# Four-wheeled lunar micro-rover for tests on Earth

## Who needs it, and why
Our field robotics team rehearses driving and instrument work for the lunar south pole at outdoor sites. It builds and repairs the vehicles itself, two a year.

## Driving
- 0.1 m/s; climbs a 20° slope, and holds there with the power off
- Turns on the spot
- Keeps all four wheels on the ground when one stands 100 mm higher than the others
- Passes a 100 mm stone under its body
- Survives a slip off a stone that briefly puts nearly all its weight on one wheel
- No air-filled or rubber tyres, which the Moon rules out

## Seeing and measuring
- Views to all four sides, and of the ground ahead
- Carries our neutron spectrometer (46 x 170 x 56 mm, 0.9 kg) and dosimeter (40 x 90 x 36 mm, 0.22 kg). Each has four M4 threads in its base and takes 18 to 36 V

## Power
- 25.2 V nominal; six hours at 160 W
- Charges from our 29.4 V, 4 A charger
- At least 8 W from a sun on the horizon that stands square to any one side

## Size and handling
- Fits a 700 mm cube with its antennas up
- 30 kg at most; two people lift it by hand

## Safety and service
- A stop button on the vehicle and a stop by radio cut the drives; the computers stay on
- A wheel or a drive motor is changed in the field without opening the electronics
- Fuses and plugs are reached without lifting off the top

## Environment
- Dry sites with fine dust and sand, 0 to 30 °C

The designer's answer:

**1. What the ground asks**

The groups of parts add up to about 34.4 kg, over the 30 kg limit, so I size everything for 337 N, or 84 N a wheel.
- The slope asks 337 N x sin 20° x 0.11 m / 2 = 6.3 N m a side, before the soil's resistance.
- In a turn on the spot, the wheels of one side slip at 2 x 84 N x 0.8 x 0.11 m = 14.8 N m.
- For the slip off a stone I take 290 N on one wheel, 86% of the weight.

**2. Four wheels on uneven ground**

A rigid frame would lift a wheel off the ground, because wheel springs give only a few millimetres. So each side gets a rocker that pivots on the tub, with its axles 413 mm apart. One wheel 100 mm up tilts its rocker by 14°. The body takes half of that, which leaves 7° at each pivot. The stops stand at ±10°.

Something must share the tilt between the sides. A bevel differential between the pivots would fill the hollow shafts that bring in the motor leads. I use a cross bar behind the tub, tied by two rods to a lever on each rocker.
- 290 N at 206 mm is 60 N m, and on the 62 mm lever 968 N in a rod.
- The 8 mm bar of 7075 is 28.6 mm wide beside its boss: 968 N x 152 mm / (8 x 28.6² / 6) = 135 MPa.
- The pivot's 6806 bearings lie 33 mm apart. With 290 N at the wheel, the outer one carries 290 x (118.5 + 33) / 33 = 1.33 kN upright, and 968 x (48.5 + 33) / 33 = 2.39 kN level from the rod. Together that is 2.7 kN, near its static rating.
- At the stop, a raised wheel clears the shelf's sheet by 25 mm and the front skirt by about 7 mm. A 240 mm wheel on the same axles would hit the skirt.

**3. One motor a side, no steering**

Steered wheels need four more actuators. Running the sides at different speeds needs none. Four hub motors would weigh 4 x 0.67 = 2.7 kg, and each would still need the full torque for when it alone has grip. Two motors and four chains weigh 1.7 kg, though sprockets and chain cases take back part of the gain.

- **Motor:** 0.0255 N m/A x 488 x 0.64 gives 16 N m at 2 A and 25 N m at 3.2 A. The brake holds 0.06 x 488 = 29 N m.
- **Chain:** two 05B chains run inside each hollow rocker on 16 teeth, 1:1. If one wheel takes the whole peak, its chain pulls 25 N m / 20.5 mm = 1.22 kN, against a breaking load of 4.4 kN.
- **Sprocket:** it has its own double-row bearing to take the chains' pull. The further chain runs 22 mm from the bearing's middle, so how much still reaches the gearhead's shaft is to be tested.
- **Axle:** two 6902 bearings with their centres 32 mm apart. The peak puts 1.22 kN x 50.2 / 32 = 1.9 kN on the inner one, close to its static rating of about 2.2 kN.
- **Slack:** an acetal shoe, drawn down by a screw from outside, tensions each chain with the case shut.

**4. A metal wheel that gives**

Twenty aluminium slats, each with two grousers, stand on forked leaf springs of 1.5 mm hard 301 stainless. Every arm crosses the wheel to the far end of its slat, which gives a long spring inside a 220 mm wheel. Ears 3 mm under the near feet act as bump stops. Two dished titanium discs of 3 mm carry the rings from one hub.

**5. A body that catches low sun**

A flat panel on top gets nothing from a sun on the horizon. Upright walls catch it best, but lose to leaning ones at the higher sun of our sites. The four faces lean 19° to 30°. A side holds 24 modules: 24 x 0.4 W x cos 19° = 9.1 W. The ends hold 32 each, because their skirts make room for a row of nine.

The two packs lie low in the tub. The computers, radios and instruments sit above them under the hood. Each face has a camera pod, and a fifth camera looks down from the sloping nose. The shelves have hand slots, and two ribs lead the lift into the tub's side plates.

**6. Energy, heat and stopping**

- Two packs hold 2 x 25.2 V x 20 Ah = 1008 Wh, against 160 W x 6 h = 960 Wh.
- A copper strap with two heat pipes leads the main computer's 15 W to the aluminium deck. At 10 W/m²K, 0.107 m² of deck runs 14 K above the air, without sun.
- Two relays in series cut only the drives. The button, the radio stop and a watchdog release them.

**7. Leads that cross a moving joint**

Each motor's two 3 mm cables pass a duct walled off from the chains, then the pivot's 22 mm bore, where they twist by only ±10°. Cleats clamp the leads from the tub, panels and deck close before their plugs. The right panel's leads have slack, so that it can be tipped outward.

**Making, for two rovers a year**

No piece earns a mould or a die.
- **Laser and brake:** slats, leaves, discs, pan, base plate, rails, frame. There are 80 slats and 80 leaves a rover, so bends repeat and rivet holes keep clear of them or are drilled in a jig.
- **Laser, no bends:** 7075 panels, deck, tray, blankets, gaskets.
- **Milling:** rockers, side plates and stop arms in 6061; levers and bar in 7075.
- **Turning:** hubs, axles, housings, pivot shafts. Sprockets are turned in C45, then get milled teeth.
- **Nylon powder printing:** pods and motor covers, whose hollow shapes would need several set-ups to mill; also grips and cleats.
- **Bought:** gearmotors, chains, bearings, seals, rod ends, packs, solar modules, cameras, computers, radios, switches.

**Assembly and service**

1. Build the tub: pan, drivers, fans, packs, side walls with their pivots.
2. Build each rocker: axles, one shoe, chains laid round their sprockets, the other shoe, gearmotor, covers, pivot shaft.
3. Slide in the rockers; fit locknuts, stops, bar, links and wheels.
4. Fit the base plate, slide the tray in from the right, clamp the tub's leads in the cleats and fit the strap.
5. Fit the left, front and rear panels, then the deck, and clamp their leads through the open right side. The right panel goes on last and is the service door.

**Check against the brief**

- **0.1 m/s:** met, on low packs too. The motor needs 0.1 / 0.11 x 488 = 444 rad/s, and 444 x 0.0255 = 11.3 V. Its 1.2 ohm takes 3.8 V more at the 3.2 A peak, so about 15 V of the 21 V is enough. A winding of 0.051 N m/A would need 22.6 V for the speed alone, and reach 0.093 m/s at most. The faster winding could overrun 0.1 m/s, so the drivers limit the speed.
- **20° climb and hold:** met for torque, 6.3 against 15 N m rated and 29 N m of brake; grip in sand to be tested.
- **Turn on the spot:** met on level ground up to a friction of 0.8, with 14.8 N m against 15 rated and 25 peak; sand to be tested.
- **One wheel 100 mm up:** met, 7° of 10°.
- **100 mm stone:** met under the tub, at 128 mm, and under the motor housings, at 120 mm. Missed close beside the wheels, where the rockers' ends hang to 77 mm. Higher ends need wheels that hit the skirt, so we ask the buyer: is a free width of about 300 mm between the rockers enough?
- **Slip onto one wheel:** to be tested; by estimate the discs hold. The pivot's outer bearing has under a tenth to spare, 2.7 of about 2.9 kN, and the ears under the slats aren't worked out for 290 N. Both must be settled before release. A spoke disc of 2 mm would see an estimated 190 MPa at 168 N, so 290 N near a slat's end would bring about 330 MPa, over its yield of about 275 MPa. At 3 mm, with bends of 7.5 mm radius, it sees about 330 x 2 / 3 = 220 MPa. The stop pad takes 60 N m / 82 mm = 732 N. The stop arm's tip is as wide as the pad, which makes 732 / (20 x 18) = 2.0 MPa; a plain 6 mm arm would press 6.8 MPa into the rubber.
- **No rubber or air in the tyres:** met. Two faults stay open. Near a slat's end, the static load already brings it onto its bump stop. Peak torque on one grouser stresses a leaf to an estimated 740 MPa, below yield but above endurance. The leaves' arms and the ears' gap must change; their new sizes are to be worked out for the number of such peaks.
- **Views:** a camera on each face and one at the nose; coverage to be tested.
- **Instruments:** met; both bolt to the base plate by their four M4 threads, and get 21 to 29.4 V.
- **Six hours at 160 W:** to be tested with new packs, missed with old or cold ones. New, warm packs have 5% to spare; age and cold will use that up. Denser cells must make up for both; how much is to be worked out.
- **29.4 V charger:** met, by a socket in the rear wall for 8 A, behind a 5 A fuse.
- **8 W a side:** met by rating, 9.1 W on the weakest face at 1000 W/m² and 25 °C; output through the tracker to be tested. On Earth, a sun on the horizon gives far less, so we ask the buyer: for which light are the 8 W meant?
- **700 mm cube:** met, 633 x 606 x 603 mm.
- **30 kg:** missed by about 4.4 kg. The packs in their boxes weigh 6.6 kg, and two of 19 Ah would already fail the six hours. Tub, deck, tray and rockers weigh only about 8 kg together, so all the metalwork but the wheels must share in losing the 4.4 kg, with its strength worked out anew.
- **Lift by two:** met, 169 N a hand slot.
- **Stops:** to be tested; the circuit is to be proved before the first drive.
- **Field service:** met for wheels, held by one bolt each, and for gearmotors, under their own covers. The power board's fuses and the tray's plugs lie behind the right panel. Missed for the packs' own fuses and plugs and for the motor drivers' plugs, which are down in the tub. Lids in the side plates would lie behind the rockers and wheels, so these fuses and plugs must move up on short leads to the hatch's open ends, before and behind the tray, within reach from the right panel. Their places there are still to be worked out.
- **Dust, 0 to 30 °C:** to be tested. The fan filters stop only what is over 50 µm, and the motors run in closed covers. Finer dust gets into the tub, so the filters need a finer mesh, chosen with the fans' air flow. How much the sun adds to the deck's 14 K is also to be worked out.

The model that follows doesn't yet have the lighter metalwork, the denser cells, the changed leaves, the finer filters or the new places for fuses and plugs. All five hold up its release, and so do the open checks of the pivot's bearing and the ears, and the buyer's answers on the stone and the low sun.

design.py (build123d, millimetres) builds the pieces and their assembly, and ends with product, the parts list, where each made piece names the folder of its shop programs. Its other words: bodies: what moves as one, the first standing still; joins: how the copies of a body hold; joints: a tree, each at 0 in the pose drawn; stops: copies that meet at the end of a range; loops: pins that close a linkage; couples: gears, screws, belts and cables; rolls: how it runs on the floor; cables: drawn only; order: each copy with the way it comes from, and how far; show: about six seconds of the product at work; along: threaded on before the wire is fixed; yearly: how many are made in a year; spec: the ratings, loads, sizes and flows of such a product; drives: what moves each axis. Part 1 of 5:

FILE: design.py
"""Four-wheeled lunar micro-rover. The front is -y, the rover's left is +x, the ground is z = 0."""

from functools import cache
from math import acos, asin, atan, atan2, cos, degrees, hypot, pi, radians, sin, sqrt, tan

from build123d import *


# ---------------------------------------------------------------- sizes

# Axes
WHEEL_R, TRACK = 110, 474
PIVOT_Z, ROCKER_SWING = 174, 10
CHAIN_PITCH, TEETH, ARM_PITCHES = 8, 16, 27  # ISO 606 05B-1 chain of 70 links
ARM = ARM_PITCHES * CHAIN_PITCH  # pivot to axle
ARM_DROP = PIVOT_Z - WHEEL_R
ARM_REACH = sqrt(ARM**2 - ARM_DROP**2)
ARM_SLOPE = degrees(asin(ARM_DROP / ARM))
LINK_X, LINK_Z, BAR_Y = 167, 236, 248
GEAR_RATIO = 488

# Wheel: lengths along the axle count from its middle plane
SLATS, SPOKES = 20, 5
SLAT_T, SLAT_BASE, SLAT_LENGTH = 1, 17, 102
GROUSER_ANGLE, GROUSER_HEIGHT, GROUSER_ROOT, GROUSER_TIP = 45, 7, 96, 82
SLAT_TAB_W, SLAT_TAB, SLAT_TAB_ANGLE = 15, 6, 55
SPOKE_RIVET_D, LEAF_RIVET_D, SLAT_RIVET_D, RIVET_GAUGE, SLAT_RIVET_AT = 2, 3, 2.5, 8, 39
SPOKE_RIVET_HOLE, LEAF_RIVET_HOLE, SLAT_RIVET_HOLE = SPOKE_RIVET_D + 0.1, LEAF_RIVET_D + 0.1, SLAT_RIVET_D + 0.1
TIE_D, TIE_AT = 0.8, 46
TIE_STITCH, TIE_HOLE = 5, 1.2  # the lacing
GROUSER_OUT = SLAT_BASE / 2 + SLAT_T * sin(radians(GROUSER_ANGLE)) + GROUSER_HEIGHT * cos(radians(GROUSER_ANGLE))
GROUSER_UP = SLAT_T * (2 - cos(radians(GROUSER_ANGLE))) + GROUSER_HEIGHT * sin(radians(GROUSER_ANGLE))
SLAT_R = sqrt(WHEEL_R**2 - GROUSER_OUT**2) - GROUSER_UP  # to a slat's underside
RING_R, RING_T, RING_FROM, RING_TO, RING_SEAM = 83, 1.5, 23, 40, 27  # the weld lies where the ring bends least
LEAF_T, LEAF_BEND_R, LEAF_ANGLE, LEAF_W = 1.5, 6, 21, 11
LEAF_ROOT, LEAF_ROOT_W, LEAF_FOOT_W, LEAF_FOOT_END = 22, 16, 16, 44
LEAF_RIVETS_AT, LEAF_FORK, LEAF_FORK_R = (27.5, 35.5), 16, 2.5
BUMP_GAP, BUMP_FROM, BUMP_W, BUMP_ANGLE, BUMP_SADDLE, BUMP_RELIEF_R = 3, 32, 10, 70, 11, 2  # the bump stops under the slats
DISC_T, DISC_R, SPOKE_ROOT_W, SPOKE_TIP_W, SPOKE_BAR, SPOKE_TAB_W = 3, 26, 20, 12, 4.5, 15
SPOKE_DISH, SPOKE_BEND_R, SPOKE_RIVET_AT = 19.5, 7.5, 35.5
SPOKE_TAB_R = sqrt((RING_R - RING_T) ** 2 - (SPOKE_TAB_W / 2) ** 2)
RIVET_GRIPS = {"Spoke": RING_T + DISC_T + 0.3, "Leaf": RING_T + LEAF_T, "Slat": LEAF_T + SLAT_T}
HUB_D, HUB_PILOT, HUB_BOLT_R, HUB_FLANGE_T, HUB_CAP_T = 48, 20, 18, 8, 3.5
WHEEL_TURNS = {("left", "front"): 63, ("left", "rear"): 45, ("right", "front"): 45, ("right", "rear"): 45}

# Rocker: the names ending in _X are distances from the rover's middle plane
COVER_X, COVER_T, ROCKER_T, ROCKER_FLOOR, ROCKER_WALL = 151, 2, 23, 3, 5.5
ROCKER_X = COVER_X + COVER_T
OUTER_X = ROCKER_X + ROCKER_T
FLOOR_X = OUTER_X - ROCKER_FLOOR
ROCKER_MID_R, ROCKER_END_R, CROTCH_R, SEAT_W, SEAT_H, POCKET_TOP, POCKET_CORNER_R = 46, 33, 220, 66, 40, 27, 4.5
COVER_SCREW_STATIONS, COVER_POST_AT, COVER_POST_R, AXLE_WINDOW = (0.28, 0.46, 0.64, 0.82, 1), 36, 4, 20
CAP_FELT_D, CAP_FELT_T = 30, 2
PIVOT_BOLT_R, PIVOT_BOLT_ANGLES, PIVOT_BOSS_R = 37, (-ARM_SLOPE, 70, 110, 180 + ARM_SLOPE, 250, 290), 5
AXLE_BOLT_R, AXLE_SPIGOT, DRIVE_BOLT_R, DRIVE_SPIGOT = 22, 34, 26, 41
DOWEL_D, DOWEL_L, DOWEL_DOWN = 3, 10, 8.5  # ISO 2338
MOTOR_LEAD_AT, MOTOR_LEAD_HOLE, COVER_LEAD_AT, LUG_L, LUG_FOOT, LUG_DOWN = (0, -36), 14, (0, -35.3), 29, 55, 25.25  # the leads' duct and its lug
COVER_LEAD_H, COVER_CHAMFER_AT, COVER_CHAMFER_D = 12, (0, -33.5), 13.2  # the cover's opening for the leads, and the chamfer that they pass
MOTOR_LEAD_D, MOTOR_LEAD_PITCH, GROMMET_L, GROMMET_SQUEEZE = 3, 4, 8, 0.8
MOTOR_COVER_SCREWS = [(hand * x, y) for x, y in ((29, 33), (44, 14), (43, -20), (26, -47)) for hand in (1, -1)]
LEVER_T, LEVER_BASE, LEVER_FOOT, LEVER_FOOT_H, LEVER_SCREW_AT, LEVER_EYE_R, LEVER_WEB = 8, 46, 64, 4, 28, 6.5, 3.5
LEVER_H = LINK_Z - PIVOT_Z - SEAT_H

# Chain drive
PITCH_R = CHAIN_PITCH / 2 / sin(pi / TEETH)
ROLLER_D, CHAIN_INSIDE, CHAIN_W, CHAIN_PLATE_H, CHAIN_WAIST = 5, 3, 8.2, 7.1, 5.2
TOOTH_W, TOOTH_TIP_R, TOOTH_SEAT_R, TOOTH_EDGE, SPROCKET_HUB_R = 2.8, 22.1, 2.55, 0.8, 16
CHAIN_MID_X, CHAIN_OFFSET, CASE_HALF = (ROCKER_X + FLOOR_X) / 2, 4.7, (FLOOR_X - ROCKER_X) / 2
SHOE_STATION, SHOE_PLAY, SHOE_THREAD_L = 0.56, 0.4, 20
SHOE_W, SHOE_L, SHOE_CORNER_R, SHOE_BACK_T, SHOE_SCREW_AT, SHOE_FINGER, SHOE_FACE_R = 30, 30, 3, 9.6, 5.1, 7, 30
SHOE_H = 2 * CASE_HALF - 2 * SHOE_PLAY
GUIDE_D, GUIDE_L, GUIDE_PITCH, GUIDE_SEAT, GUIDE_BORE, GUIDE_SUNK = 5, 76, 20, 5.03, 5.2, 0.4
SEAL_WASHER_T, SEAL_WASHER_SQUEEZE, COLLAR_NUT_T, GAUGE_AT, GAUGE_PLUG_L = 1.5, 0.25, 2, -40, 6
SHAFT_D, KEY_W, KEY_L, KEYSEAT_W, KEYSEAT_DEPTH, KEYWAY_TO = 12, 4, 16, 3.98, 2.5, 7.8  # DIN 6885 key 4 x 4, its seat P9
GEARHEAD_X, GEARHEAD_D, GEARHEAD_L, MOTOR_L, BRAKE_D, BRAKE_L, ENCODER_L = 193, 42, 68, 17, 26, 14, 4
GEARHEAD_PILOT, GEARHEAD_BOLT_R, PLATE_BOLT_R, PLATE_T, PLATE_SPIGOT = 24, 17.5, 26, 4, 46
PLATE_RECESS_R, PLATE_HEAD_POCKET = 15.5, 9.2  # the circlip turns in the recess, and the screw heads lie in its floor
DRIVE_BEARING_X, DRIVE_KEY_X, CIRCLIP_X, DRIVE_HOUSING_R = 174, 177, 187, 30

# Bearings: bore, outside, width, diameter over the inner ring
BEARINGS = {"6902": (15, 28, 7, 19.2), "3904": (20, 37, 13, 25), "6806": (30, 42, 7, 33.8), "6900": (10, 22, 6, 13.6)}

# Axle and pivot
AXLE_BEARINGS_X, AXLE_SEAL_X, AXLE_FELT_X, HUB_X, FELT_T = (173, 205), 212.5, 216.5, 220.5, 3
AXLE_KEYS_X, HUB_FACE = (CHAIN_MID_X, 229), TRACK / 2 - DISC_T - HUB_X
AXLE_HOUSING_L, AXLE_RIB_W, AXLE_CORE_R, AXLE_RIB_FROM, AXLE_RIB_TO = 44, 9, 17.5, 4, 38
PIVOT_BEARINGS_X, BLOCK_BOLT_R, BLOCK_SPIGOT, PIVOT_FLANGE_T = (115, 82), 37.5, 64, 3.5
MAGNET_RING_T, STOP_ARM_T, LOCKNUT_T, PIVOT_SLOT_W, PIVOT_SLOT_R, PIVOT_SLOT_END = 4, 6, 11, 8, 10, -73
STOP_HUB_R, STOP_ARM_L, STOP_TONGUE_W, STOP_TONGUE_R, STOP_TIP_FROM = 22.5, 92, 7.7, 11.2, 74
STOP_PAD_W, STOP_PAD_H, STOP_PAD_T, STOP_BAR_W, STOP_BAR_H, STOP_BAR_Z, STOP_SCREW_PITCH = 20, 18, 3, 12, 20, 256, 10
STOP_X, STOP_BAR_Y = PIVOT_BEARINGS_X[1] - MAGNET_RING_T - STOP_ARM_T / 2, STOP_HUB_R + STOP_PAD_T + STOP_BAR_W / 2
READ_HEAD_R, READ_HEAD_PITCH = 28.5, 18

# Tub
TUB_HALF, SIDE_T, PAN_T, BELLY_Z, SHELF_Z, BASE_T = 145, 8, 2, 128, 284, 2
TUB_FRONT, TUB_REAR, NOSE_RISE, TAIL_RISE = -274, 223, 108, 35
TUB_TOP, SIDE_X, SEAM_X = SHELF_Z - BASE_T, TUB_HALF - SIDE_T, TUB_HALF - SIDE_T / 2
TUB_LINE = [(TUB_FRONT, TUB_TOP), (TUB_FRONT, BELLY_Z + NOSE_RISE), (TUB_FRONT + NOSE_RISE, BELLY_Z), (TUB_REAR - TAIL_RISE, BELLY_Z), (TUB_REAR, BELLY_Z + TAIL_RISE), (TUB_REAR, TUB_TOP)]
PAN_SCREWS = [(0, 22), (1, 23), (1, 63), (1, 103), (1, 143), (2, 20), (2, 100), (2, 232), (2, 334), (3, 25), (4, 42), (4, 82)]  # which wall, how far along it
SIDE_RIM, SIDE_WEB, SIDE_RIB, SIDE_RIBS_Y, SIDE_POCKET_R, SIDE_BOSS_W = 14, 2.5, 6, (-135, 128), 8, 104
BELLY_CAMERA_AT, CAMERA_PLATE_W, CAMERA_PLATE_T, CAMERA_PLATE_PITCH, BELLY_CAMERA_W, BELLY_CAMERA_PITCH = 66, 61, 2, 52, 42, 35
FAN_X, FAN_Z, FAN_W, FAN_T, FAN_PITCH, FAN_GUARD_T = 115, 189, 30, 10, 24, 1.5
FAN_FILTER_T = 3
FAN_BACK = PAN_T + FAN_FILTER_T + FAN_GUARD_T + FAN_T
REAR_PLUG_X, REAR_PLUG_Z, REAR_PLUG_HOLE = 25, 198, 12  # main switch and charging socket: below the skirt's edge and clear of the bar
DRIVER_PLATE_W, DRIVER_PLATE_H, DRIVER_PLATE_T, DRIVER_PLATE_Z, DRIVER_X, DRIVER_Z, DRIVER_WINDOW = 186, 84, 4, 208, 68, 211, (76, 26)
PACK_LEAD_X, CLIP_BORE, CLIP_T, CLIP_W, CLIP_REACH = 122, 4.5, 1, 9, 8
CLIP_FACE, MOTOR_CLIP_X, ANGLE_LEAD_X, DRIVER_SOCKET_AT = STOP_BAR_Z - STOP_BAR_H / 2, 45, 18, 9
CLIP_Z = CLIP_FACE - CLIP_T - CLIP_BORE / 2
REAR_SCREWS_X, REAR_SCREWS_Z = (-86, 0, 86), 171
BATTERY, BATTERY_Y, BATTERY_PAD_T, BOX_T, BOX_PLAY, BOX_FOOT, BOX_FLAP, CUSHION_T = (200, 95, 80), 100, 4, 1.5, 0.5, 13, 25, 3
BOX_H = BATTERY[2] + 0.7 * CUSHION_T + BOX_T
BOX_HALF = BATTERY[1] / 2 + BOX_PLAY + BOX_T
BOX_SCREWS = [(x, y) for x in (-80, 80) for y in (-BOX_HALF - 8.3, BOX_HALF + 8.3)]

# Radii of the fits. Where the inner ring turns under the load, the journal is k5 and the seat H7; where it only rocks, the journal is g6
# and the seat N7 (M7 in the bar)
SLIP = 0.02
AXLE_SEAT, DRIVE_SEAT = (BEARINGS[size][1] / 2 + 0.005 for size in ("6902", "3904"))
PIVOT_SEAT, BAR_SEAT = BEARINGS["6806"][1] / 2 - 0.01, BEARINGS["6900"][1] / 2 - 0.005
AXLE_JOURNAL, DRIVE_JOURNAL, PIVOT_JOURNAL = BEARINGS["6902"][0] / 2 + 0.005, BEARINGS["3904"][0] / 2 + 0.005, BEARINGS["6806"][0] / 2 - 0.005
AXLE_END, DRIVE_BORE, SEAL_LAND = SHAFT_D / 2 - 0.01, SHAFT_D / 2 + 0.015, 10
CIRCLIP_R, CIRCLIP_LUG, CIRCLIP_GROOVE = 9.5, 4, (CIRCLIP_X - CHAIN_MID_X, CIRCLIP_X - CHAIN_MID_X + 1.3)  # DIN 471 for 20
PIVOT_THREAD, PIVOT_RELIEF_R, PIVOT_RELIEF, PIVOT_L = (30, 1.5), 14, (-72, -75), 92
PIVOT_SPACER_L = PIVOT_BEARINGS_X[0] - PIVOT_BEARINGS_X[1] - BEARINGS["6806"][2]
DRIVE_HOUSING_L, PLATE_SPIGOT_L, BLOCK_L, BLOCK_FLANGE_T = GEARHEAD_X - PLATE_T - OUTER_X, 1.9, SIDE_X - PIVOT_BEARINGS_X[1], 8

# Half sections of the turned pieces: radius, length, chamfer
AXLE_SECTION = [(0, -19.5), (AXLE_END, -19.5, 0.5), (AXLE_END, 0.5), (AXLE_JOURNAL, 0.5, 0.5), (AXLE_JOURNAL, 39), (8.8, 39), (SEAL_LAND, 41.5),  # a cone leads into the seal's lip
                (SEAL_LAND, 47.5, 0.5), (AXLE_END, 47.5), (AXLE_END, 65, 0.5), (0, 65)]
AXLE_SPACER_SECTION = [(7.6, 0, 0.3), (9.4, 0), (9.4, 25), (7.6, 25, 0.3)]
AXLE_CAP_SECTION = [(2.25, 0), (9.2, 0), (9.2, 3, 0.5), (4.48, 3), (2.25, 0.77)]
AXLE_HOUSING_SECTION = [(AXLE_SEAT, -3, 0.5), (AXLE_SPIGOT / 2 - SLIP, -3, 0.5), (AXLE_SPIGOT / 2 - SLIP, 0), (27, 0), (27, 12), (17, AXLE_RIB_TO), (17, AXLE_HOUSING_L, 0.5),
                        (AXLE_SEAT, AXLE_HOUSING_L, 0.5), (AXLE_SEAT, 29), (12.5, 29), (12.5, 4), (AXLE_SEAT, 4)]
HUB_SECTION = [(SHAFT_D / 2, 0, 0.5), (15, 0, 0.5), (15, HUB_FACE - HUB_FLANGE_T), (HUB_D / 2, HUB_FACE - HUB_FLANGE_T, 0.5), (HUB_D / 2, HUB_FACE), (HUB_PILOT / 2 - 0.05, HUB_FACE),
               (HUB_PILOT / 2 - 0.05, HUB_FACE + 2 * DISC_T - 0.2, 0.5), (SHAFT_D / 2, HUB_FACE + 2 * DISC_T - 0.2)]
HUB_CAP_SECTION = [(2.75, 0), (HUB_D / 2, 0), (HUB_D / 2, HUB_CAP_T, 0.5), (2.75, HUB_CAP_T)]
TOOTH_ROWS = [[(SPROCKET_HUB_R, z - TOOTH_W / 2), (TOOTH_TIP_R, z - TOOTH_W / 2, TOOTH_EDGE), (TOOTH_TIP_R, z + TOOTH_W / 2, TOOTH_EDGE), (SPROCKET_HUB_R, z + TOOTH_W / 2)]
              for z in (-CHAIN_OFFSET, CHAIN_OFFSET)]
WHEEL_SPROCKET_SECTION = [(6, -CASE_HALF, 0.5), (9.4, -CASE_HALF), (9.4, -8.5), (SPROCKET_HUB_R, -8.5, 0.5), *TOOTH_ROWS[1], (SPROCKET_HUB_R, 8.5, 0.5), (9.4, 8.5), (9.4, CASE_HALF), (6, CASE_HALF, 0.5)]
DRIVE_SPROCKET_SECTION = [(DRIVE_BORE, -7), (SPROCKET_HUB_R, -7, 0.3), *TOOTH_ROWS[0], *TOOTH_ROWS[1], (SPROCKET_HUB_R, 8.5, 0.5), (12.3, 8.5), (12.3, DRIVE_BEARING_X - CHAIN_MID_X),
                          (DRIVE_JOURNAL, DRIVE_BEARING_X - CHAIN_MID_X), (DRIVE_JOURNAL, CIRCLIP_GROOVE[0]), (CIRCLIP_R, CIRCLIP_GROOVE[0]), (CIRCLIP_R, CIRCLIP_GROOVE[1]),
                          (DRIVE_JOURNAL, CIRCLIP_GROOVE[1]), (DRIVE_JOURNAL, 27.5, 0.5), (DRIVE_BORE, 27.5, 0.5)]
SPROCKET_HOUSING_SECTION = [(16.8, -3), (DRIVE_SPIGOT / 2 - SLIP, -3, 0.5), (DRIVE_SPIGOT / 2 - SLIP, 0), (DRIVE_HOUSING_R, 0), (DRIVE_HOUSING_R, DRIVE_HOUSING_L), (PLATE_SPIGOT / 2, DRIVE_HOUSING_L),
                            (PLATE_SPIGOT / 2, DRIVE_HOUSING_L - 2), (DRIVE_SEAT, DRIVE_HOUSING_L - 2, 0.5), (DRIVE_SEAT, DRIVE_BEARING_X - OUTER_X), (16.8, DRIVE_BEARING_X - OUTER_X)]
GEARHEAD_PLATE_SECTION = [(GEARHEAD_PILOT / 2, 0), (PLATE_RECESS_R, 0), (PLATE_RECESS_R, -PLATE_SPIGOT_L), (PLATE_SPIGOT / 2 - SLIP, -PLATE_SPIGOT_L, 0.3), (PLATE_SPIGOT / 2 - SLIP, 0),
                          (29, 0), (29, PLATE_T), (GEARHEAD_PILOT / 2, PLATE_T, 0.3)]
PIVOT_SHAFT_SECTION = [(33, 0), (43, 0), (43, -PIVOT_FLANGE_T, 0.5), (32, -PIVOT_FLANGE_T), (29, -5.8), (16.8, -26), (16.8, PIVOT_BEARINGS_X[0] + 7 - COVER_X),
                       (PIVOT_JOURNAL, PIVOT_BEARINGS_X[0] + 7 - COVER_X), (PIVOT_JOURNAL, PIVOT_RELIEF[0]), *[(PIVOT_RELIEF_R, z) for z in PIVOT_RELIEF],
                       (PIVOT_THREAD[0] / 2 - 0.01, PIVOT_RELIEF[1]), (PIVOT_THREAD[0] / 2 - 0.01, -PIVOT_L, 1), (11, -PIVOT_L, 0.8), (11, -28), (26.3, -6)]
PIVOT_SPACER_SECTION = [(15.05, 0, 0.3), (16.8, 0), (16.8, PIVOT_SPACER_L), (15.05, PIVOT_SPACER_L, 0.3)]
PIVOT_BLOCK_SECTION = [(30, 7.5), (BLOCK_SPIGOT / 2 - SLIP, 7.5, 0.5), (BLOCK_SPIGOT / 2 - SLIP, 0), (43, 0), (43, -BLOCK_FLANGE_T, 0.5), (35, -BLOCK_FLANGE_T), (35, -BLOCK_L, 0.5),
                       (PIVOT_SEAT, -BLOCK_L, 0.5), (PIVOT_SEAT, 7 - BLOCK_L), (19.5, 7 - BLOCK_L), (19.5, -22), (PIVOT_SEAT, -22), (PIVOT_SEAT, -9)]
BAR_SPACER_SECTION = [(5.05, 0, 0.3), (6.7, 0), (6.7, 6), (5.05, 6, 0.3)]

# Motor cover: distance from the rocker, radius of the crown, depth and half width of the keel
MOTOR_COVER_ROWS = [(3, 38, 51, 19), (30, 37.5, 51, 19), (68, 33, 50, 17), (104, 28.5, 35, 13)]
MOTOR_COVER_L, MOTOR_COVER_END_R, MOTOR_COVER_NOSE, MOTOR_COVER_WALL, MOTOR_FLANGE_T = 124, 27.5, 6, 2.5, 3
MOTOR_COVER_FACETS_TO, MOTOR_COVER_CORNERS = 30, (-15, 22.5, 67.5, 112.5, 157.5, 195)
MOTOR_FLANGE = [(38, 40), (54, 20), (54, -12), (36, -50), (20, -54)]
MOTOR_GASKET_W, MOTOR_GASKET_T, MOTOR_REBATE_W, MOTOR_REBATE_DEPTH = 3.2, 2, 3.5, 1.4

# Differential
BAR_T, BAR_MID_R, BAR_END_R, BALL_W = 8, 15, 7, 8
BAR_BOSS, BAR_BOSS_D, BAR_BORE, BAR_FLOOR = 12, 29, 19, 2
BAR_Z = LINK_Z + BALL_W / 2
BRACKET_W, BRACKET_H, BRACKET_FOOT, BRACKET_NOSE_R, BRACKET_BOLT_AT = 60, 29, 15, 12, 21
PIN_D, PIN_L, PIN_THREAD_L, PIN_SOCKET = 10, 40, 13, 16.3  # ISO 7379 shoulder screw, and the bore that its shoulder stands in
BRACKET_Z = BAR_Z + BAR_T + 4
ROD_D, ROD_GAP, ROD_END_R, ROD_END_SHANK, ROD_END_THREAD = 10, 18, 9, 33, 20  # ISO 12240-4 rod ends M5, series K
ROD_L = BAR_Y - 2 * ROD_GAP
ROD_SECTION = [(0, 0), (ROD_D / 2, 0, 0.5), (ROD_D / 2, ROD_L, 0.5), (0, ROD_L)]
BEAM_W, BEAM_H, BEAM_Z, BEAM_SCREW_PITCH = 25, 25, 266, 13

# Base plate and shelves
SHELF_HALF, SHELF_LIP, HANDLE_X, HANDLE_L, HANDLE_W = 303, 8, 276, 100, 20
HATCH_W, HATCH_FROM, HATCH_TO, BASE_SCREWS_Y, TRAY_POSTS_Y = 260, -235, 195, (-255, -60, 40, 185), (-165, 135)
RIB_HALF, RIB_W, RIB_H, RIBS_Y, RIB_SCREW_X = 226, 10, 12, (-100, 100), 190
GRIP_W, GRIP_H, GRIP_R = 12.5, 6, 5
GASKET_T, GASKET_W, GASKET_GAP = 2, 4.5, 1.6  # the gap is under a side panel's outer face

# Pyramid
BASE_HALF_W, BASE_HALF_L, DECK_Z, DECK_HALF_W, DECK_FRONT, DECK_REAR, DECK_T = 235, 279, 500, 160, -181, 154, 3
RISE, DECK_Y = DECK_Z - SHELF_Z, (DECK_FRONT + DECK_REAR) / 2
DECK_GRID = 90
DECK_SCREWS = [(DECK_GRID * (i - 1.5), DECK_Y + DECK_GRID * (j - 1.5)) for i in range(4) for j in range(4)]
STRAP_SCREWS = [(x, y) for x, y in DECK_SCREWS if abs(x) < DECK_GRID and abs(y - DECK_Y) < DECK_GRID]
FACES = {"front": ((0, -1, 0), BASE_HALF_L, -DECK_FRONT), "rear": ((0, 1, 0), BASE_HALF_L, DECK_REAR),
         "left": ((1, 0, 0), BASE_HALF_W, DECK_HALF_W), "right": ((-1, 0, 0), BASE_HALF_W, DECK_HALF_W)}
LEAN = {face: degrees(atan((base - top) / RISE)) for face, (_, base, top) in FACES.items()}
SLANT = {face: RISE / cos(radians(lean)) for face, lean in LEAN.items()}
PANEL_T, PANEL_GAP, SKIRT_H, SKIRT_HALF, SKIRT_R = 1.5, 0.3, 73, 280, 5
CELL, CELL_T, CELL_GAP, CELL_SEAM, CELL_LEAD_HOLE = 55, 2.5, 0.6, 1, 5
FILM_T, FILM_MARGIN, FILM_HOLE, TAPE_T, TAPE_WINDOW, TAPE_CHANNEL = 0.25, 0.7, 2, 1.5, (24, 12), 3  # under the cells
CELL_PAD_AT, CELL_PAD, CELL_DIODE, CELL_LINK_D = 7, (4, 4, 0.3), (3.7, 1.8, 1), 0.8  # on a cell's back
CELL_LIFT = FILM_T + TAPE_T
SIDE_ROWS, SIDE_ROWS_FROM, END_ROWS, END_ROWS_FROM, END_TOP_ROW = (9, 8, 7), 3.5, (9, 7, 7, 6), -64, (-2, -1, 2)
# The way of the current through a panel's cells, as runs of row, first cell and last cell
SIDE_STRING = [(1, 0, 0), (0, 0, 1), (1, 1, 1), (2, 0, 6), (1, 6, 2), (0, 2, 8), (1, 7, 7)]
END_STRING = [(2, 0, 0), (1, 0, 0), (0, 0, 8), (1, 6, 1), (2, 1, 1), (3, 0, 0), (4, 0, 1), (3, 1, 2), (2, 2, 3), (3, 3, 3), (2, 4, 5), (3, 4, 4), (4, 2, 2), (3, 5, 5), (2, 6, 6)]
EDGE_SCREWS = {"side": (11, 35, 75, 123.5, 172), "front": (11.5, 38.5, 86, 133.5, 181), "rear": (11.5, 62, 107, 152, 197)}
EDGE_INSET, TOP_INSET, SIDE_TOP_PITCH, END_TOP_PITCH = 10.5, 7, 33, 38
ANTENNA_AT, ANTENNA_DOWN, ANTENNA_HOLE, ANTENNA_ARM, ANTENNA_L = -150, 10, 6.5, 24, 100  # SMA bulkhead
RAIL_T, RAIL_W, RAIL_FOOT_FROM, RAIL_FOOT_W, RAIL_FOOT_L, RAIL_FOOT_SCREWS = 3, 20, 24, 30, 22, ((7.5, 15), (22.5, 15))
FRAME_FLANGE, FRAME_CORNER, FRAME_RIB = 8.5, 27, 14
BLANKET_T, BLANKET_FROM, BLANKET_TO, BLANKET_INSET = 5, 22, 168, 28

# Pods: the side view runs up the panel and out from it; then the two flanks, and the heights of the lugs
PODS = {"side": ([(169.5, 0), (170, 22), (198, 51), (226, 22), (228, 0)], (-21, 21), (187, 210)),
        "front": ([(158.5, 0), (162.5, 20), (189, 61.5), (227, 25), (226, 0)], (-21, 73), (177, 214)),
        "rear": ([(169, 0), (165.5, 15), (188.5, 51), (238, 14), (239.5, 0)], (-21, 21), (182, 223))}
POD_WALL, POD_EDGE_R, POD_FACET, LUG_R, LUG_H, LUG_INSET, POD_LEAD_AT, POD_LEAD_HOLE = 2.5, 1.5, 6, 4.2, 8, 1.5, 200, 14
LENS_D, LENS_THREAD, CAMERA_W, CAMERA_H = 22, 12, 22, 12  # M12 x 0.5 lens mount
LENS_BOSS, LENS_SEAT, LENS_CORD, LENS_SEAL_D, LENS_SEAL_GAP = 2, 0.5, 2.5, 18.4, 2  # the O-ring under the lens
WINDOW_W, WINDOW_H, WINDOW_T, WINDOW_AT, WINDOW_PITCH = 26, 15, 1.5, 42, 20

# Deck fittings
BUTTON_AT, BUTTON_HOLE, PATCH_AT, PATCH_HOLE = (-68, 78), 19, (-86, 50), 10
LAMP_X, LAMP_Y, LAMP_H, LAMP_BOSS, LAMP_DIP, LAMP_BRACKET_T = 128, -165, 20, 9.5, 15, 2
LAMP_LEAD_D, LAMP_LEAD_AT, LAMP_LEAD_HOLE, LAMP_PLUG_D, LAMP_PLUG_L, LAMP_PLUG_AT = 1.8, 218.5, 8, 7, 18, (13, 20)
LAMP_FOOT_SCREWS = [(3, -5), (3, 5)]
LAMP_SCREWS = [(at + x, LAMP_Y + y) for at in (-LAMP_X, LAMP_X) for x, y in LAMP_FOOT_SCREWS]

# Electronics: length, width, height, place on the tray, sockets
TRAY_T, TRAY_POST, TRAY_HALF, TRAY_FROM, TRAY_TO, EAR_T, SOCKET_H = 3, 18, 150, -180, 150, 2.5, 5
TRAY_Z, TRAY_WINDOWS = SHELF_Z + TRAY_POST, [(-64, 70, 106, 90), (88, -40, 80, 60)]
UNITS = {"Main computer": (110, 85, 32, [(0, -122)], {"front": (8, -33), "belly": (-8, -33), "imager": (24, -33), "left": (45, -18), "right": (-45, -18), "rear": (45, 18),
                                                     "front radio": (-45, 0), "rear radio": (45, 0), "power": (-45, 34), "link": (45, 34)}),
         "Radio": (40, 60, 14, [(-112, -122), (112, -122)], {"power": (0, 20), "data": (0, 0), "antenna": (0, -18)}),
         "Solar tracker": (100, 56, 22, [(-80, -25)], {"right": (-38, -14), "front": (-14, -14), "left": (14, -14), "rear": (38, 14), "out": (-20, 14)}),
         "Inertial unit": (36, 36, 15, [(12, -25)], {"data": (0, 0)}),
         "Flight computer": (96, 90, 20, [(72, 80)], {"link": (0, -34), "inertial": (-18, -34), "power": (-38, -10), "patch": (-38, 10), "left driver": (0, 34), "right driver": (-36, 34),
                                                      "left angle": (18, 34), "right angle": (-18, 34), "spectrometer": (38, -16), "dosimeter": (-36, -34)}),
         "Motor driver": (56, 50, 20, [], {"motor": (18, DRIVER_SOCKET_AT), "sensors": (18, -DRIVER_SOCKET_AT), "power": (-12, -14), "signal": (-12, 14)})}
INSTRUMENTS = {"Neutron spectrometer": (46, 170, 56, (176, 0)), "Dosimeter": (40, 90, 36, (-176, 0))}
BOARD_L, BOARD_W, BOARD_T, BOARD_AT, BOARD_POST, BOARD_HOLE_INSET, BOARD_CORNER_R = 140, 116, 1.6, (-64, 70), 8, 5, 3
BOARD_SCREWS = [(sx * (BOARD_L / 2 - BOARD_HOLE_INSET), sy * (BOARD_W / 2 - BOARD_HOLE_INSET)) for sx in (-1, 1) for sy in (-1, 1)]
BOARD_PLUGS = {"front battery": (-56, 46), "charger": (-38, 46), "rear battery": (-20, 46), "solar": (-38, -14), "main switch": (-6, -14),
               "right driver": (40, 50), "left driver": (54, 50), "stop button": (62, -4), "flight computer": (60, -20),
               "computer": (-26, -50), "right lamp": (-12, -50), "left lamp": (0, -50), "right fan": (12, -50), "left fan": (24, -50), "front radio": (-54, -50), "rear radio": (-42, -50)}
STRAP_T, STRAP_W, STRAP_WEB_W, STRAP_PAD, STRAP_WEB_Y, STRAP_FOOT = 1.5, 60, 20, 110, -76, 46
STRAP_FOOT_SCREWS = [(x, y) for x in (-24, 24) for y in (-94, -114)]
PIPE_D, PIPE_L, PIPE_BEND_R, PIPE_X = 6, 300, 18, 14

# Harness. A cleat: its y, the x of its posts, and the x of each lead's seat
CLEAT_W, CLEAT_H, CLEAT_END, CLEAT_POST, CLEAT_NIP = 9, 6, 6, 50, 0.1
CLEAT_Z = TRAY_Z + TRAY_T + CLEAT_POST + CLEAT_H
CLEATS = {"front": (-172, (-132, -28, 40), {"right minus": -122, "front coax": -112, "front plus": -98, "front minus": -90, "right lamp": -78, "left minus": -70, "left lamp": -60,
                                            "belly camera": -8, "front camera": 8, "imager": 24}),
          "middle": (5, (-142, -10, 128), {"right plus": -128, "front radio": -118, "rear radio": -106, "solar": -100, "computer": -90, "right lamp": -76, "left lamp": -64, "left plus": -56,
                                           "rear minus": -44, "rear plus": -40, "right camera": -30, "dosimeter": 26, "rear camera": 42, "inertial": 54, "link": 72, "left camera": 86, "rear coax": 112}),
          "rear": (142, (-132, 10, 128), {"front battery": -120, "charger": -102, "rear battery": -84, "main switch": -70, "left plus": -60, "right fan": -52, "rear minus": -46, "left fan": -40,
                                          "rear plus": -32, "right driver": -24, "left driver": -10, "stop button": -2, "patch": 22, "right command": 36, "right angle": 54, "left command": 72, "left angle": 90, "rear coax": 112})}
LEAD_SIZES = {4.5: ("battery", "charger", "switch"), 4: ("driver",), 3: ("camera", "imager", "command", "button", "solar", "computer", "dosimeter", "spectrometer", "link", "data"),
              2.5: ("coax", "angle", "patch", "inertial"), 2: ("fan", "radio"), LAMP_LEAD_D: ("lamp",), 1.6: ("plus", "minus")}
LEAD_D = {kind: d for d, kinds in LEAD_SIZES.items() for kind in kinds}
EDGING_LEG, EDGING_LIP, EDGING_T, HATCH_R = 70, 4, 1, 10
TIE_MOUNT_W, TIE_MOUNT_H, PACK_TIES = 16, 3, [(-88, 100, 90), (-44, 130, 0)]  # on the rear battery box: x, y, turn

PITCHES = {2: 0.4, 2.5: 0.45, 3: 0.5, 4: 0.7, 5: 0.8, 6: 1, 8: 1.25}
CLEARANCE = {2.5: 2.9, 3: 3.4, 4: 4.5, 5: 5.5, 6: 6.6}
CLINCH_HOLE = 4.2
UP, DOWN = (Align.CENTER, Align.CENTER, Align.MIN), (Align.CENTER, Align.CENTER, Align.MAX)
CUT = Mode.SUBTRACT


# ---------------------------------------------------------------- features that many pieces share

def polar(r, angle):
    return r * cos(radians(angle)), r * sin(radians(angle))


def circle_of(r, count, start=0):
    return [polar(r, start + 360 * k / count) for k in range(count)]


def square_of(pitch):
    return [(x * pitch / 2, y * pitch / 2) for x in (-1, 1) for y in (-1, 1)]


def broken(section):
    """A section's corners, with those that carry a third number chamfered by it."""
    corners = []
    for before, corner, after in zip(section[-1:] + section, section, section[1:] + section[:1]):
        at = Vector(corner[:2])
        corners += [at + (Vector(other[:2]) - at).normalized() * corner[2] for other in (before, after)] if len(corner) == 3 else [at]
    return [(c.X, c.Y) for c in corners]


def shape_of(corners):
    """A face through corners, counter-clockwise; a third number rounds that corner."""
    if sum(a[0] * b[1] - b[0] * a[1] for a, b in zip(corners, [*corners[1:], corners[0]])) < 0:
        corners = corners[::-1]
    with BuildSketch() as sketch:
        Polygon(*[c[:2] for c in corners], align=None)
        for corner in corners:
            if len(corner) == 3:
                fillet(sketch.vertices().sort_by_distance(corner[:2])[0], corner[2])
    return sketch.sketch


def half_section(section):
    return Plane.XZ * shape_of(broken(section))


def pear(r0, r1, length):
    """Two circles on the x axis and the tangents between them."""
    a = degrees(acos((r0 - r1) / length))
    (x0, y0), (x1, y1) = polar(r0, a), polar(r1, a)
    with BuildSketch() as sketch:
        with BuildLine():
            ThreePointArc((x0, y0), (-r0, 0), (x0, -y0))
            Line((x0, -y0), (length + x1, -y1))
            ThreePointArc((length + x1, -y1), (length + r1, 0), (length + x1, y1))
            Line((length + x1, y1), (x0, y0))
        make_face()
    return sketch.sketch


@cache
def tapped(d, depth):
    """A blind tapped hole down from z = 0, with the deeper tap drill and its point."""
    core, bottom = (d - PITCHES[d]) / 2, depth + 2.5 * PITCHES[d]
    return Solid.revolve(half_section([(0, 0), (d / 2, 0), (d / 2, -depth), (core, -depth), (core, -bottom), (0, -bottom - core * tan(radians(20)))]).face(), 360, Axis.Z)


def tap(rows):
    """Cuts blind tapped holes: size, depth, and the places that they go down from."""
    for d, depth, places in rows:
        with Locations(*places):
            add(tapped(d, depth), mode=CUT)


@cache
def countersunk(d, depth):
    """A hole down from z = 0 for an ISO 10642 screw."""
    head, shank = 1.12 * d, CLEARANCE[d] / 2
    return Solid.revolve(half_section([(0, 0), (head, 0), (shank, shank - head), (shank, -depth), (0, -depth)]).face(), 360, Axis.Z)


def under(x, y, z):
    """A place that looks down."""
    return Location((x, y, z), (180, 0, 0))


def facing(at, way):
    return Plane(at, z_dir=way).location


def bend(root, width, angle, t, r=None):
    """Adds a bend to the sheet that is being built, and returns the plane in which the sheet goes on.
    root lies on the underside, its origin in the middle of the edge and y leading out; a positive angle folds up."""
    r = r or t
    hinge = Axis(root.from_local_coords((0, 0, t + r if angle > 0 else -r)), root.x_dir * (1 if angle > 0 else -1))
    edge = Face(Wire.make_polygon([root.from_local_coords(p) for p in ((-width / 2, 0, 0), (width / 2, 0, 0), (width / 2, 0, t), (-width / 2, 0, t))]))
    add(Solid.revolve(edge, abs(angle), hinge))
    turned = lambda v: v.rotate(Axis((0, 0, 0), hinge.direction), abs(angle))
    return Plane(hinge.position + turned(root.origin - hinge.position), x_dir=root.x_dir, z_dir=turned(root.z_dir))


def edge_of(plane, x, y, heading):
    """The root of a bend at x, y of a sheet, leading out at that heading."""
    return Plane(plane.from_local_coords((x, y, 0)), x_dir=plane.x_dir.rotate(Axis((0, 0, 0), plane.z_dir), heading - 90), z_dir=plane.z_dir)


def flange(plane, corners, t):
    add(Solid.extrude((plane * shape_of(corners)).face(), plane.z_dir * t))


def strip(width, length, r=0):
    tip = (r,) if r else ()
    return [(-width / 2, 0), (width / 2, 0), (width / 2, length, *tip), (-width / 2, length, *tip)]


def meeting(a, b, c):
    """The point that three planes share."""
    (n1, d1), (n2, d2), (n3, d3) = [(p.z_dir, p.z_dir.dot(p.origin)) for p in (a, b, c)]
    return (n2.cross(n3) * d1 + n3.cross(n1) * d2 + n1.cross(n2) * d3) / n1.dot(n2.cross(n3))


def seen_in(plane, point):
    local = plane.to_local_coords(Vector(point))
    return local.X, local.Y


# ---------------------------------------------------------------- wheel

def make_slat():
    with BuildPart() as slat:
        Box(SLAT_BASE, SLAT_LENGTH, SLAT_T, align=UP)
        with Locations(*[(x, y) for x in (-RIVET_GAUGE / 2, RIVET_GAUGE / 2) for y in (-SLAT_RIVET_AT, SLAT_RIVET_AT)]):
            Hole(SLAT_RIVET_HOLE / 2)
        with Locations(*[(x, y) for x in (-TIE_STITCH / 2, TIE_STITCH / 2) for y in (-TIE_AT, TIE_AT)]):
            Hole(TIE_HOLE / 2)
        for heading in (0, 180):
            grouser = bend(edge_of(Plane.XY, *polar(SLAT_BASE / 2, heading), heading), GROUSER_ROOT, GROUSER_ANGLE, SLAT_T)
            flange(grouser, [(-GROUSER_ROOT / 2, 0), (GROUSER_ROOT / 2, 0), (GROUSER_TIP / 2, GROUSER_HEIGHT), (-GROUSER_TIP / 2, GROUSER_HEIGHT)], SLAT_T)
        for heading in (90, 270):
            tab = bend(edge_of(Plane.XY, *polar(SLAT_LENGTH / 2, heading), heading), SLAT_TAB_W, -SLAT_TAB_ANGLE, SLAT_T)
            flange(tab, strip(SLAT_TAB_W, SLAT_TAB, 3), SLAT_T)
    return slat.part


def make_leaf_spring():
    """Its root lies on a ring; its two arms cross the wheel to the far ends of two neighbouring slats.
    Two ears on the root are the bump stops of the near ends: a slat that tips on a stone lands on the ring before its arm is overstrained."""
    wide, saddle, tail = LEAF_ROOT_W / 2, BUMP_SADDLE / 2, BUMP_FROM + BUMP_W
    with BuildPart() as leaf:
        with BuildSketch():
            half = [(wide, LEAF_ROOT), (wide, LEAF_ROOT + 2), (saddle, BUMP_FROM - 2 * BUMP_RELIEF_R), (saddle, tail)]
            add(shape_of(half + [(-x, y) for x, y in half[::-1]]))
            with Locations(*[(side * (saddle + BUMP_RELIEF_R / 2), BUMP_FROM - BUMP_RELIEF_R * cos(radians(30))) for side in (1, -1)]):
                Circle(BUMP_RELIEF_R, mode=CUT)
        extrude(amount=LEAF_T)
        with Locations(*[(0, y) for y in LEAF_RIVETS_AT]):
            Hole(LEAF_RIVET_HOLE / 2)
        for side, heading in ((1, 0), (-1, 180)):
            ear = bend(edge_of(Plane.XY, side * saddle, BUMP_FROM + BUMP_W / 2, heading), BUMP_W, BUMP_ANGLE, LEAF_T, LEAF_BEND_R)
            outward = Vector(side * sin(pi / SLATS), 0, cos(pi / SLATS))
            rise = SLAT_R - LEAF_T - BUMP_GAP - (ear.origin + Vector(0, 0, RING_R)).dot(outward)
            flange(ear, strip(BUMP_W, rise / ear.y_dir.dot(outward), 2), LEAF_T)
        arms = bend(edge_of(Plane.XY, 0, LEAF_ROOT, 270), LEAF_ROOT_W, LEAF_ANGLE, LEAF_T, LEAF_BEND_R)
        roots = []
        for side in (1, -1):
            outward = Vector(side * sin(pi / SLATS), 0, cos(pi / SLATS))
            seat = Plane(outward * (SLAT_R - LEAF_T) - Vector(0, 0, RING_R), x_dir=Vector(0, 1, 0).cross(outward), z_dir=outward)
            angle, knee = arms.z_dir.get_angle(outward), meeting(arms, seat, Plane(seat.origin, z_dir=seat.x_dir))
            along = outward.cross(arms.z_dir).normalized()
            root = Plane(knee - arms.z_dir.cross(along) * LEAF_BEND_R * tan(radians(angle / 2)), x_dir=along, z_dir=arms.z_dir)
            roots.append((root, angle, seat))
        (ax, ay), (bx, by) = sorted(seen_in(arms, roots[1][0].from_local_coords((x, 0, 0))) for x in (-LEAF_W / 2, LEAF_W / 2))
        half = [(wide, 0), (bx, by), (ax, ay), (LEAF_FORK_R, LEAF_FORK, LEAF_FORK_R)]
        flange(arms, half + [(-p[0], *p[1:]) for p in half[::-1]], LEAF_T)
        for root, angle, seat in roots:
            foot = bend(root, LEAF_W, -angle, LEAF_T, LEAF_BEND_R)
            (lx, ly), (rx, ry) = sorted(seen_in(seat, foot.from_local_coords((x, 0, 0))) for x in (-LEAF_W / 2, LEAF_W / 2))
            half, shoulder = LEAF_FOOT_W / 2, 2 - SLAT_RIVET_AT
            flange(seat, [(lx, ly), (-half, shoulder), (-half, -LEAF_FOOT_END, 3), (half, -LEAF_FOOT_END, 3), (half, shoulder), (rx, ry)], LEAF_T)
            with Locations(*[seat.location * Pos(x, -SLAT_RIVET_AT) for x in (-RIVET_GAUGE / 2, RIVET_GAUGE / 2)]):
                Hole(SLAT_RIVET_HOLE / 2, depth=2)
    return leaf.part


def radial(angle, r):
    """On the wheel at that angle and radius: x round it, y along the axle, z outward."""
    return Plane((*polar(r, angle), 0), x_dir=(*polar(1, angle + 90), 0), z_dir=(*polar(1, angle), 0)).location


SLAT_ANGLES = [360 * k / SLATS for k in range(SLATS)]
LEAF_ANGLES = [a + 180 / SLATS for a in SLAT_ANGLES[::2]]
SPOKE_ANGLES = [360 * k / SPOKES for k in range(SPOKES)]
HUB_BOLT_START = 90 / SPOKES  # so that the disc turned over has its spokes between the other's
HUB_BOLTS = circle_of(HUB_BOLT_R, SPOKES, HUB_BOLT_START)
SPOKE_RIVETS = [radial(a, RING_R - 0.05) * Pos(x, SPOKE_RIVET_AT) for a in SPOKE_ANGLES for x in (-RIVET_GAUGE / 2, RIVET_GAUGE / 2)]
LEAF_RIVETS = [radial(a, RING_R + LEAF_T) * Pos(0, y) for a in LEAF_ANGLES for y in LEAF_RIVETS_AT]


def make_wheel_ring():
    with BuildPart() as ring:
        with BuildSketch(Plane.XY.offset(RING_FROM)):
            Circle(RING_R)
            Circle(RING_R - RING_T, mode=CUT)
        extrude(amount=RING_TO - RING_FROM)
        for d, rivets in ((SPOKE_RIVET_HOLE, SPOKE_RIVETS), (LEAF_RIVET_HOLE, LEAF_RIVETS)):
            with Locations(*rivets):
                Hole(d / 2, depth=4)
    return ring.part


def make_spoke_disc():
    run = SPOKE_TAB_R - DISC_R - SPOKE_BEND_R - DISC_T
    dish, length = degrees(atan2(SPOKE_DISH, run)), hypot(SPOKE_DISH, run)
    root, tip, bar = SPOKE_ROOT_W / 2, SPOKE_TIP_W / 2, SPOKE_BAR
    with BuildPart() as disc:
        corners = [Vector(DISC_R, y).rotate(Axis.Z, a) for a in SPOKE_ANGLES for y in (-root, root)]
        flange(Plane.XY, [(c.X, c.Y) for c in corners], DISC_T)
        Hole(HUB_PILOT / 2 + 0.15)
        with Locations(*HUB_BOLTS):
            Hole(CLEARANCE[4] / 2)
        for a in SPOKE_ANGLES:
            spoke = bend(edge_of(Plane.XY, *polar(DISC_R, a), a), SPOKE_ROOT_W, dish, DISC_T, SPOKE_BEND_R)
            half = [(root, 0), (tip, length - 10), (SPOKE_TAB_W / 2, length - 4), (SPOKE_TAB_W / 2, length)]
            flange(spoke, half + [(-x, y) for x, y in half[::-1]], DISC_T)
            with BuildSketch(spoke):
                add(Pos(0, 9.5) * pear(root - bar - 1, tip - bar, length - 20).rotate(Axis.Z, 90))
            extrude(amount=DISC_T, mode=CUT)
            tab = bend(edge_of(spoke, 0, length, 90), SPOKE_TAB_W, 90 - dish, DISC_T, SPOKE_BEND_R)
            flange(tab, strip(SPOKE_TAB_W, RING_TO - tab.origin.Z, 2), DISC_T)
        with Locations(*SPOKE_RIVETS):
            Hole(SPOKE_RIVET_HOLE / 2, depth=6)
    return disc.part


def keyway():
    return shape_of([(0, -KEY_W / 2), (KEYWAY_TO, -KEY_W / 2), (KEYWAY_TO, KEY_W / 2), (0, KEY_W / 2)])


def make_wheel_hub():
    with BuildPart() as hub:
        revolve(half_section(HUB_SECTION), Axis.Z)
        extrude(keyway(), amount=40, both=True, mode=CUT)
        with Locations(*HUB_BOLTS):
            Hole(4 / 2)  # M4
    return hub.part


def make_hub_cap():
    with BuildPart() as cap:
        revolve(half_section(HUB_CAP_SECTION), Axis.Z)
        with Locations(*[(x, y, HUB_CAP_T) for x, y in HUB_BOLTS]):
            add(countersunk(4, HUB_CAP_T), mode=CUT)
    return cap.part


# ---------------------------------------------------------------- axle

def keyseat(at):
    return Plane((SHAFT_D / 2 - KEYSEAT_DEPTH, 0, at), x_dir=(0, 0, 1), z_dir=(1, 0, 0))

AXLE_TAPS = [(4, 10, [under(0, 0, AXLE_SECTION[0][1])]), (5, 13, [Pos(0, 0, AXLE_SECTION[-1][1])])]
AXLE_HOUSING_TAPS = [(4, 8.5, [under(x, y, 0) for x, y in circle_of(AXLE_BOLT_R, 4, 45)])]


def make_axle():
    with BuildPart() as axle:
        revolve(half_section(AXLE_SECTION), Axis.Z)
        with BuildSketch(*[keyseat(x - FLOOR_X) for x in AXLE_KEYS_X]):
            SlotOverall(KEY_L, KEYSEAT_W)
        extrude(amount=KEY_W, mode=CUT)
        tap(AXLE_TAPS)
    return axle.part


def make_axle_spacer():
    with BuildPart() as spacer:
        revolve(half_section(AXLE_SPACER_SECTION), Axis.Z)
    return spacer.part


def make_axle_cap():
    with BuildPart() as cap:
        revolve(half_section(AXLE_CAP_SECTION), Axis.Z)
    return cap.part


def axle_housing_ribs():
    with BuildSketch() as ribs:
        Circle(AXLE_CORE_R)
        for turn in (45, 135):
            Rectangle(60, AXLE_RIB_W, rotation=turn)
        fillet([v for v in ribs.vertices() if hypot(v.X, v.Y) < 20 and min(abs(v.X), abs(v.Y)) > 1], 6.5)
    return ribs.sketch


def make_axle_housing():
    with BuildPart() as housing:
        revolve(half_section(AXLE_HOUSING_SECTION), Axis.Z)
        with BuildSketch(Plane.XY.offset(AXLE_RIB_FROM)):
            Circle(29)
            add(axle_housing_ribs(), mode=CUT)
        extrude(amount=40, mode=CUT)
        tap(AXLE_HOUSING_TAPS)
    return housing.part


def make_axle_felt():
    with BuildPart() as felt:
        Cylinder(AXLE_SEAT - 0.05, FELT_T, align=UP)
        Hole(SEAL_LAND - 0.6)
    return felt.part


def make_cap_felt():
    """Inside the cover, against the sprocket: it shuts the gap round the axle cap."""
    with BuildPart() as felt:
        Cylinder(CAP_FELT_D / 2, CAP_FELT_T, align=UP)
        Hole(AXLE_WINDOW / 2)
    return felt.part


# ---------------------------------------------------------------- chain drive

def tooth_gaps():
    """Each gap: a roller's seat, and flanks that open to the tips."""
    flank = 32
    with BuildSketch() as gaps:
        with PolarLocations(PITCH_R, TEETH):
            Circle(TOOTH_SEAT_R)
            x, y = polar(TOOTH_SEAT_R, 90 + flank)
            dx, dy = polar(4, flank)
            Polygon((x, -y), (x + dx, -y - dy), (x + dx, y + dy), (x, y), align=None)
    return gaps.sketch


def make_wheel_sprocket():
    with BuildPart() as sprocket:
        revolve(half_section(WHEEL_SPROCKET_SECTION), Axis.Z)
        extrude(tooth_gaps(), amount=10, both=True, mode=CUT)
        extrude(keyway(), amount=40, both=True, mode=CUT)
    return sprocket.part


def make_drive_sprocket():
    with BuildPart() as sprocket:
        revolve(half_section(DRIVE_SPROCKET_SECTION), Axis.Z)
        extrude(tooth_gaps(), amount=10, both=True, mode=CUT)
        extrude(keyway(), amount=40, both=True, mode=CUT)
    return sprocket.part


def shoe_back():
    """Its origin is where the finger touches the chain."""
    with BuildSketch() as back:
        with Locations((0, SHOE_FINGER - SHOE_L / 2)):
            RectangleRounded(SHOE_W, SHOE_L, SHOE_CORNER_R)
    return back.sketch


def shoe_finger():
    with BuildSketch() as finger:
        add(shoe_back())
        with Locations((0, SHOE_FACE_R)):
            Circle(SHOE_FACE_R, mode=Mode.INTERSECT)
    return finger.sketch


SHOE_THREAD, SHOE_RELIEF = facing((0, SHOE_FINGER - SHOE_L, SHOE_SCREW_AT), (0, -1, 0)), facing((0, SHOE_FINGER, SHOE_SCREW_AT), (0, 1, 0))
SHOE_BORES = [Pos(x, 0, 0) * SHOE_THREAD for x in (-GUIDE_PITCH / 2, GUIDE_PITCH / 2)]
GUIDE_SECTION = [(0, 0), (GUIDE_D / 2, 0, 0.4), (GUIDE_D / 2, GUIDE_L, 0.4), (0, GUIDE_L)]


def make_chain_shoe():
    """It rides on two rods beside the chain. A captive screw from under the rocker draws its finger down on the upper strand.
    Its travel of 28 takes up 7 of slack, which is 1.3% of the chain."""
    with BuildPart() as shoe:
        extrude(shoe_back(), amount=SHOE_BACK_T)
        extrude(shoe_finger(), amount=SHOE_H)
        with Locations(SHOE_THREAD):
            Cylinder(4 / 2, SHOE_L, align=DOWN, mode=CUT)  # M4
        with Locations(SHOE_RELIEF):
            Cylinder(CLEARANCE[4] / 2, SHOE_L - SHOE_THREAD_L, align=DOWN, mode=CUT)
        with Locations(*SHOE_BORES):
            Cylinder(GUIDE_BORE / 2, SHOE_L, align=DOWN, mode=CUT)
    return shoe.part


def make_shoe_rod():
    """Bonded into both walls of the chain case. A pair takes the moment with which the chain cocks its shoe."""
    with BuildPart() as rod:
        revolve(half_section(GUIDE_SECTION), Axis.Z)
    return rod.part


PLATE_BOLTS = circle_of(PLATE_BOLT_R, 4, 20)
GEARHEAD_BOLTS = [under(x, y, 0) for x, y in circle_of(GEARHEAD_BOLT_R, 4, 45)]
SPROCKET_HOUSING_TAPS = [(4, 8.5, [under(x, y, 0) for x, y in circle_of(DRIVE_BOLT_R, 4, 45)]), (3, 7, [Pos(x, y, DRIVE_HOUSING_L) for x, y in PLATE_BOLTS])]


def make_sprocket_housing():
    with BuildPart() as housing:
        revolve(half_section(SPROCKET_HOUSING_SECTION), Axis.Z)
        tap(SPROCKET_HOUSING_TAPS)
    return housing.part


def make_gearhead_plate():
    with BuildPart() as plate:
        revolve(half_section(GEARHEAD_PLATE_SECTION), Axis.Z)
        with Locations(*GEARHEAD_BOLTS):
            Cylinder(PLATE_HEAD_POCKET / 2, PLATE_SPIGOT_L, align=UP, mode=CUT)
            add(countersunk(4, PLATE_T), mode=CUT)
        with Locations(*PLATE_BOLTS):
            Hole(CLEARANCE[3] / 2)
    return plate.part


# ---------------------------------------------------------------- rocker

def on_arm(hand, along, across=0):
    """A point of the rocker from its distance along one arm and above that arm's middle line."""
    p = Vector(along, across).rotate(Axis.Z, -ARM_SLOPE)
    return hand * p.X, p.Y


def rocker_arms(inset):
    arm = pear(ROCKER_MID_R - inset, ROCKER_END_R - inset, ARM)
    with BuildSketch() as arms:
        add(arm.rotate(Axis.Z, -ARM_SLOPE))
        add(arm.rotate(Axis.Z, 180 + ARM_SLOPE))
        fillet(arms.vertices().sort_by_distance((0, -ROCKER_MID_R))[0], CROTCH_R + inset)
    return arms.sketch


def rocker_outline():
    with BuildSketch() as outline:
        add(rocker_arms(0))
        with Locations((0, SEAT_H)):
            Rectangle(2 * ARM, 20, align=(Align.CENTER, Align.MIN), mode=CUT)
            Rectangle(SEAT_W, 20, align=(Align.CENTER, Align.MAX))
        corners = [v for v in outline.vertices() if abs(abs(v.X) - SEAT_W / 2) < 0.01 and v.Y < SEAT_H - 0.1]
        fillet(corners, 4.2)
    return outline.sketch


AXLES = [on_arm(hand, ARM) for hand in (1, -1)]
PIVOT_BOLTS = [polar(PIVOT_BOLT_R, a) for a in PIVOT_BOLT_ANGLES]
COVER_POSTS = [on_arm(hand, ARM - COVER_POST_AT) for hand in (1, -1)]
DOWELS = [on_arm(hand, PIVOT_BOLT_R, -DOWEL_DOWN) for hand in (1, -1)]
RIM_ANGLE = degrees(acos((ROCKER_MID_R - ROCKER_END_R) / ARM))
SHOE_EDGE_R = ROCKER_MID_R + SHOE_STATION * (ROCKER_END_R - ROCKER_MID_R)
SHOE_RISE = SHOE_EDGE_R + (PITCH_R + CHAIN_PLATE_H / 2 + SHOE_FACE_R) / sin(radians(RIM_ANGLE)) - SHOE_FACE_R  # from the arm's lower edge to the finger
SHOE_FRAMES = {hand: Pos(on_arm(hand, SHOE_STATION * ARM + x, y)) * Rot(0, 0, hand * (90 - RIM_ANGLE - ARM_SLOPE)) for hand in (1, -1) for x, y in [polar(SHOE_EDGE_R, -RIM_ANGLE)]}
SHOES = {1: SHOE_FRAMES[1] * Pos(0, SHOE_RISE, SHOE_PLAY), -1: SHOE_FRAMES[-1] * Pos(0, SHOE_RISE, SHOE_PLAY + SHOE_H) * Rot(0, 180, 0)}
SHOE_SCREWS = {hand: shoe * facing((0, -SHOE_RISE, SHOE_SCREW_AT), (0, -1, 0)) for hand, shoe in SHOES.items()}
GUIDE_HOLES = {hand: [shoe * Pos(0, SHOE_L - SHOE_FINGER - SHOE_RISE, 0) * bore for bore in SHOE_BORES] for hand, shoe in SHOES.items()}
GAUGE_HOLES = {hand: frame * facing((hand * GAUGE_AT, 0, CASE_HALF + hand * CHAIN_OFFSET), (0, -1, 0)) for hand, frame in SHOE_FRAMES.items()}  # a rod through it lifts the lower strand and reads the slack
RIM_SCREWS = [(f * ARM + x, y) for f in COVER_SCREW_STATIONS for a in (RIM_ANGLE, -RIM_ANGLE) for x, y in [polar(ROCKER_MID_R + f * (ROCKER_END_R - ROCKER_MID_R) - ROCKER_WALL / 2, a)]]
COVER_SCREWS = [on_arm(hand, *p) for hand in (1, -1) for p in [*RIM_SCREWS, (ARM + ROCKER_END_R - ROCKER_WALL / 2, 0)]] + COVER_POSTS
HOUSING_SCREWS = [(cx + x, cy + y) for (cx, cy), r in [((0, 0), DRIVE_BOLT_R), *[(c, AXLE_BOLT_R) for c in AXLES]] for x, y in circle_of(r, 4, 45)]
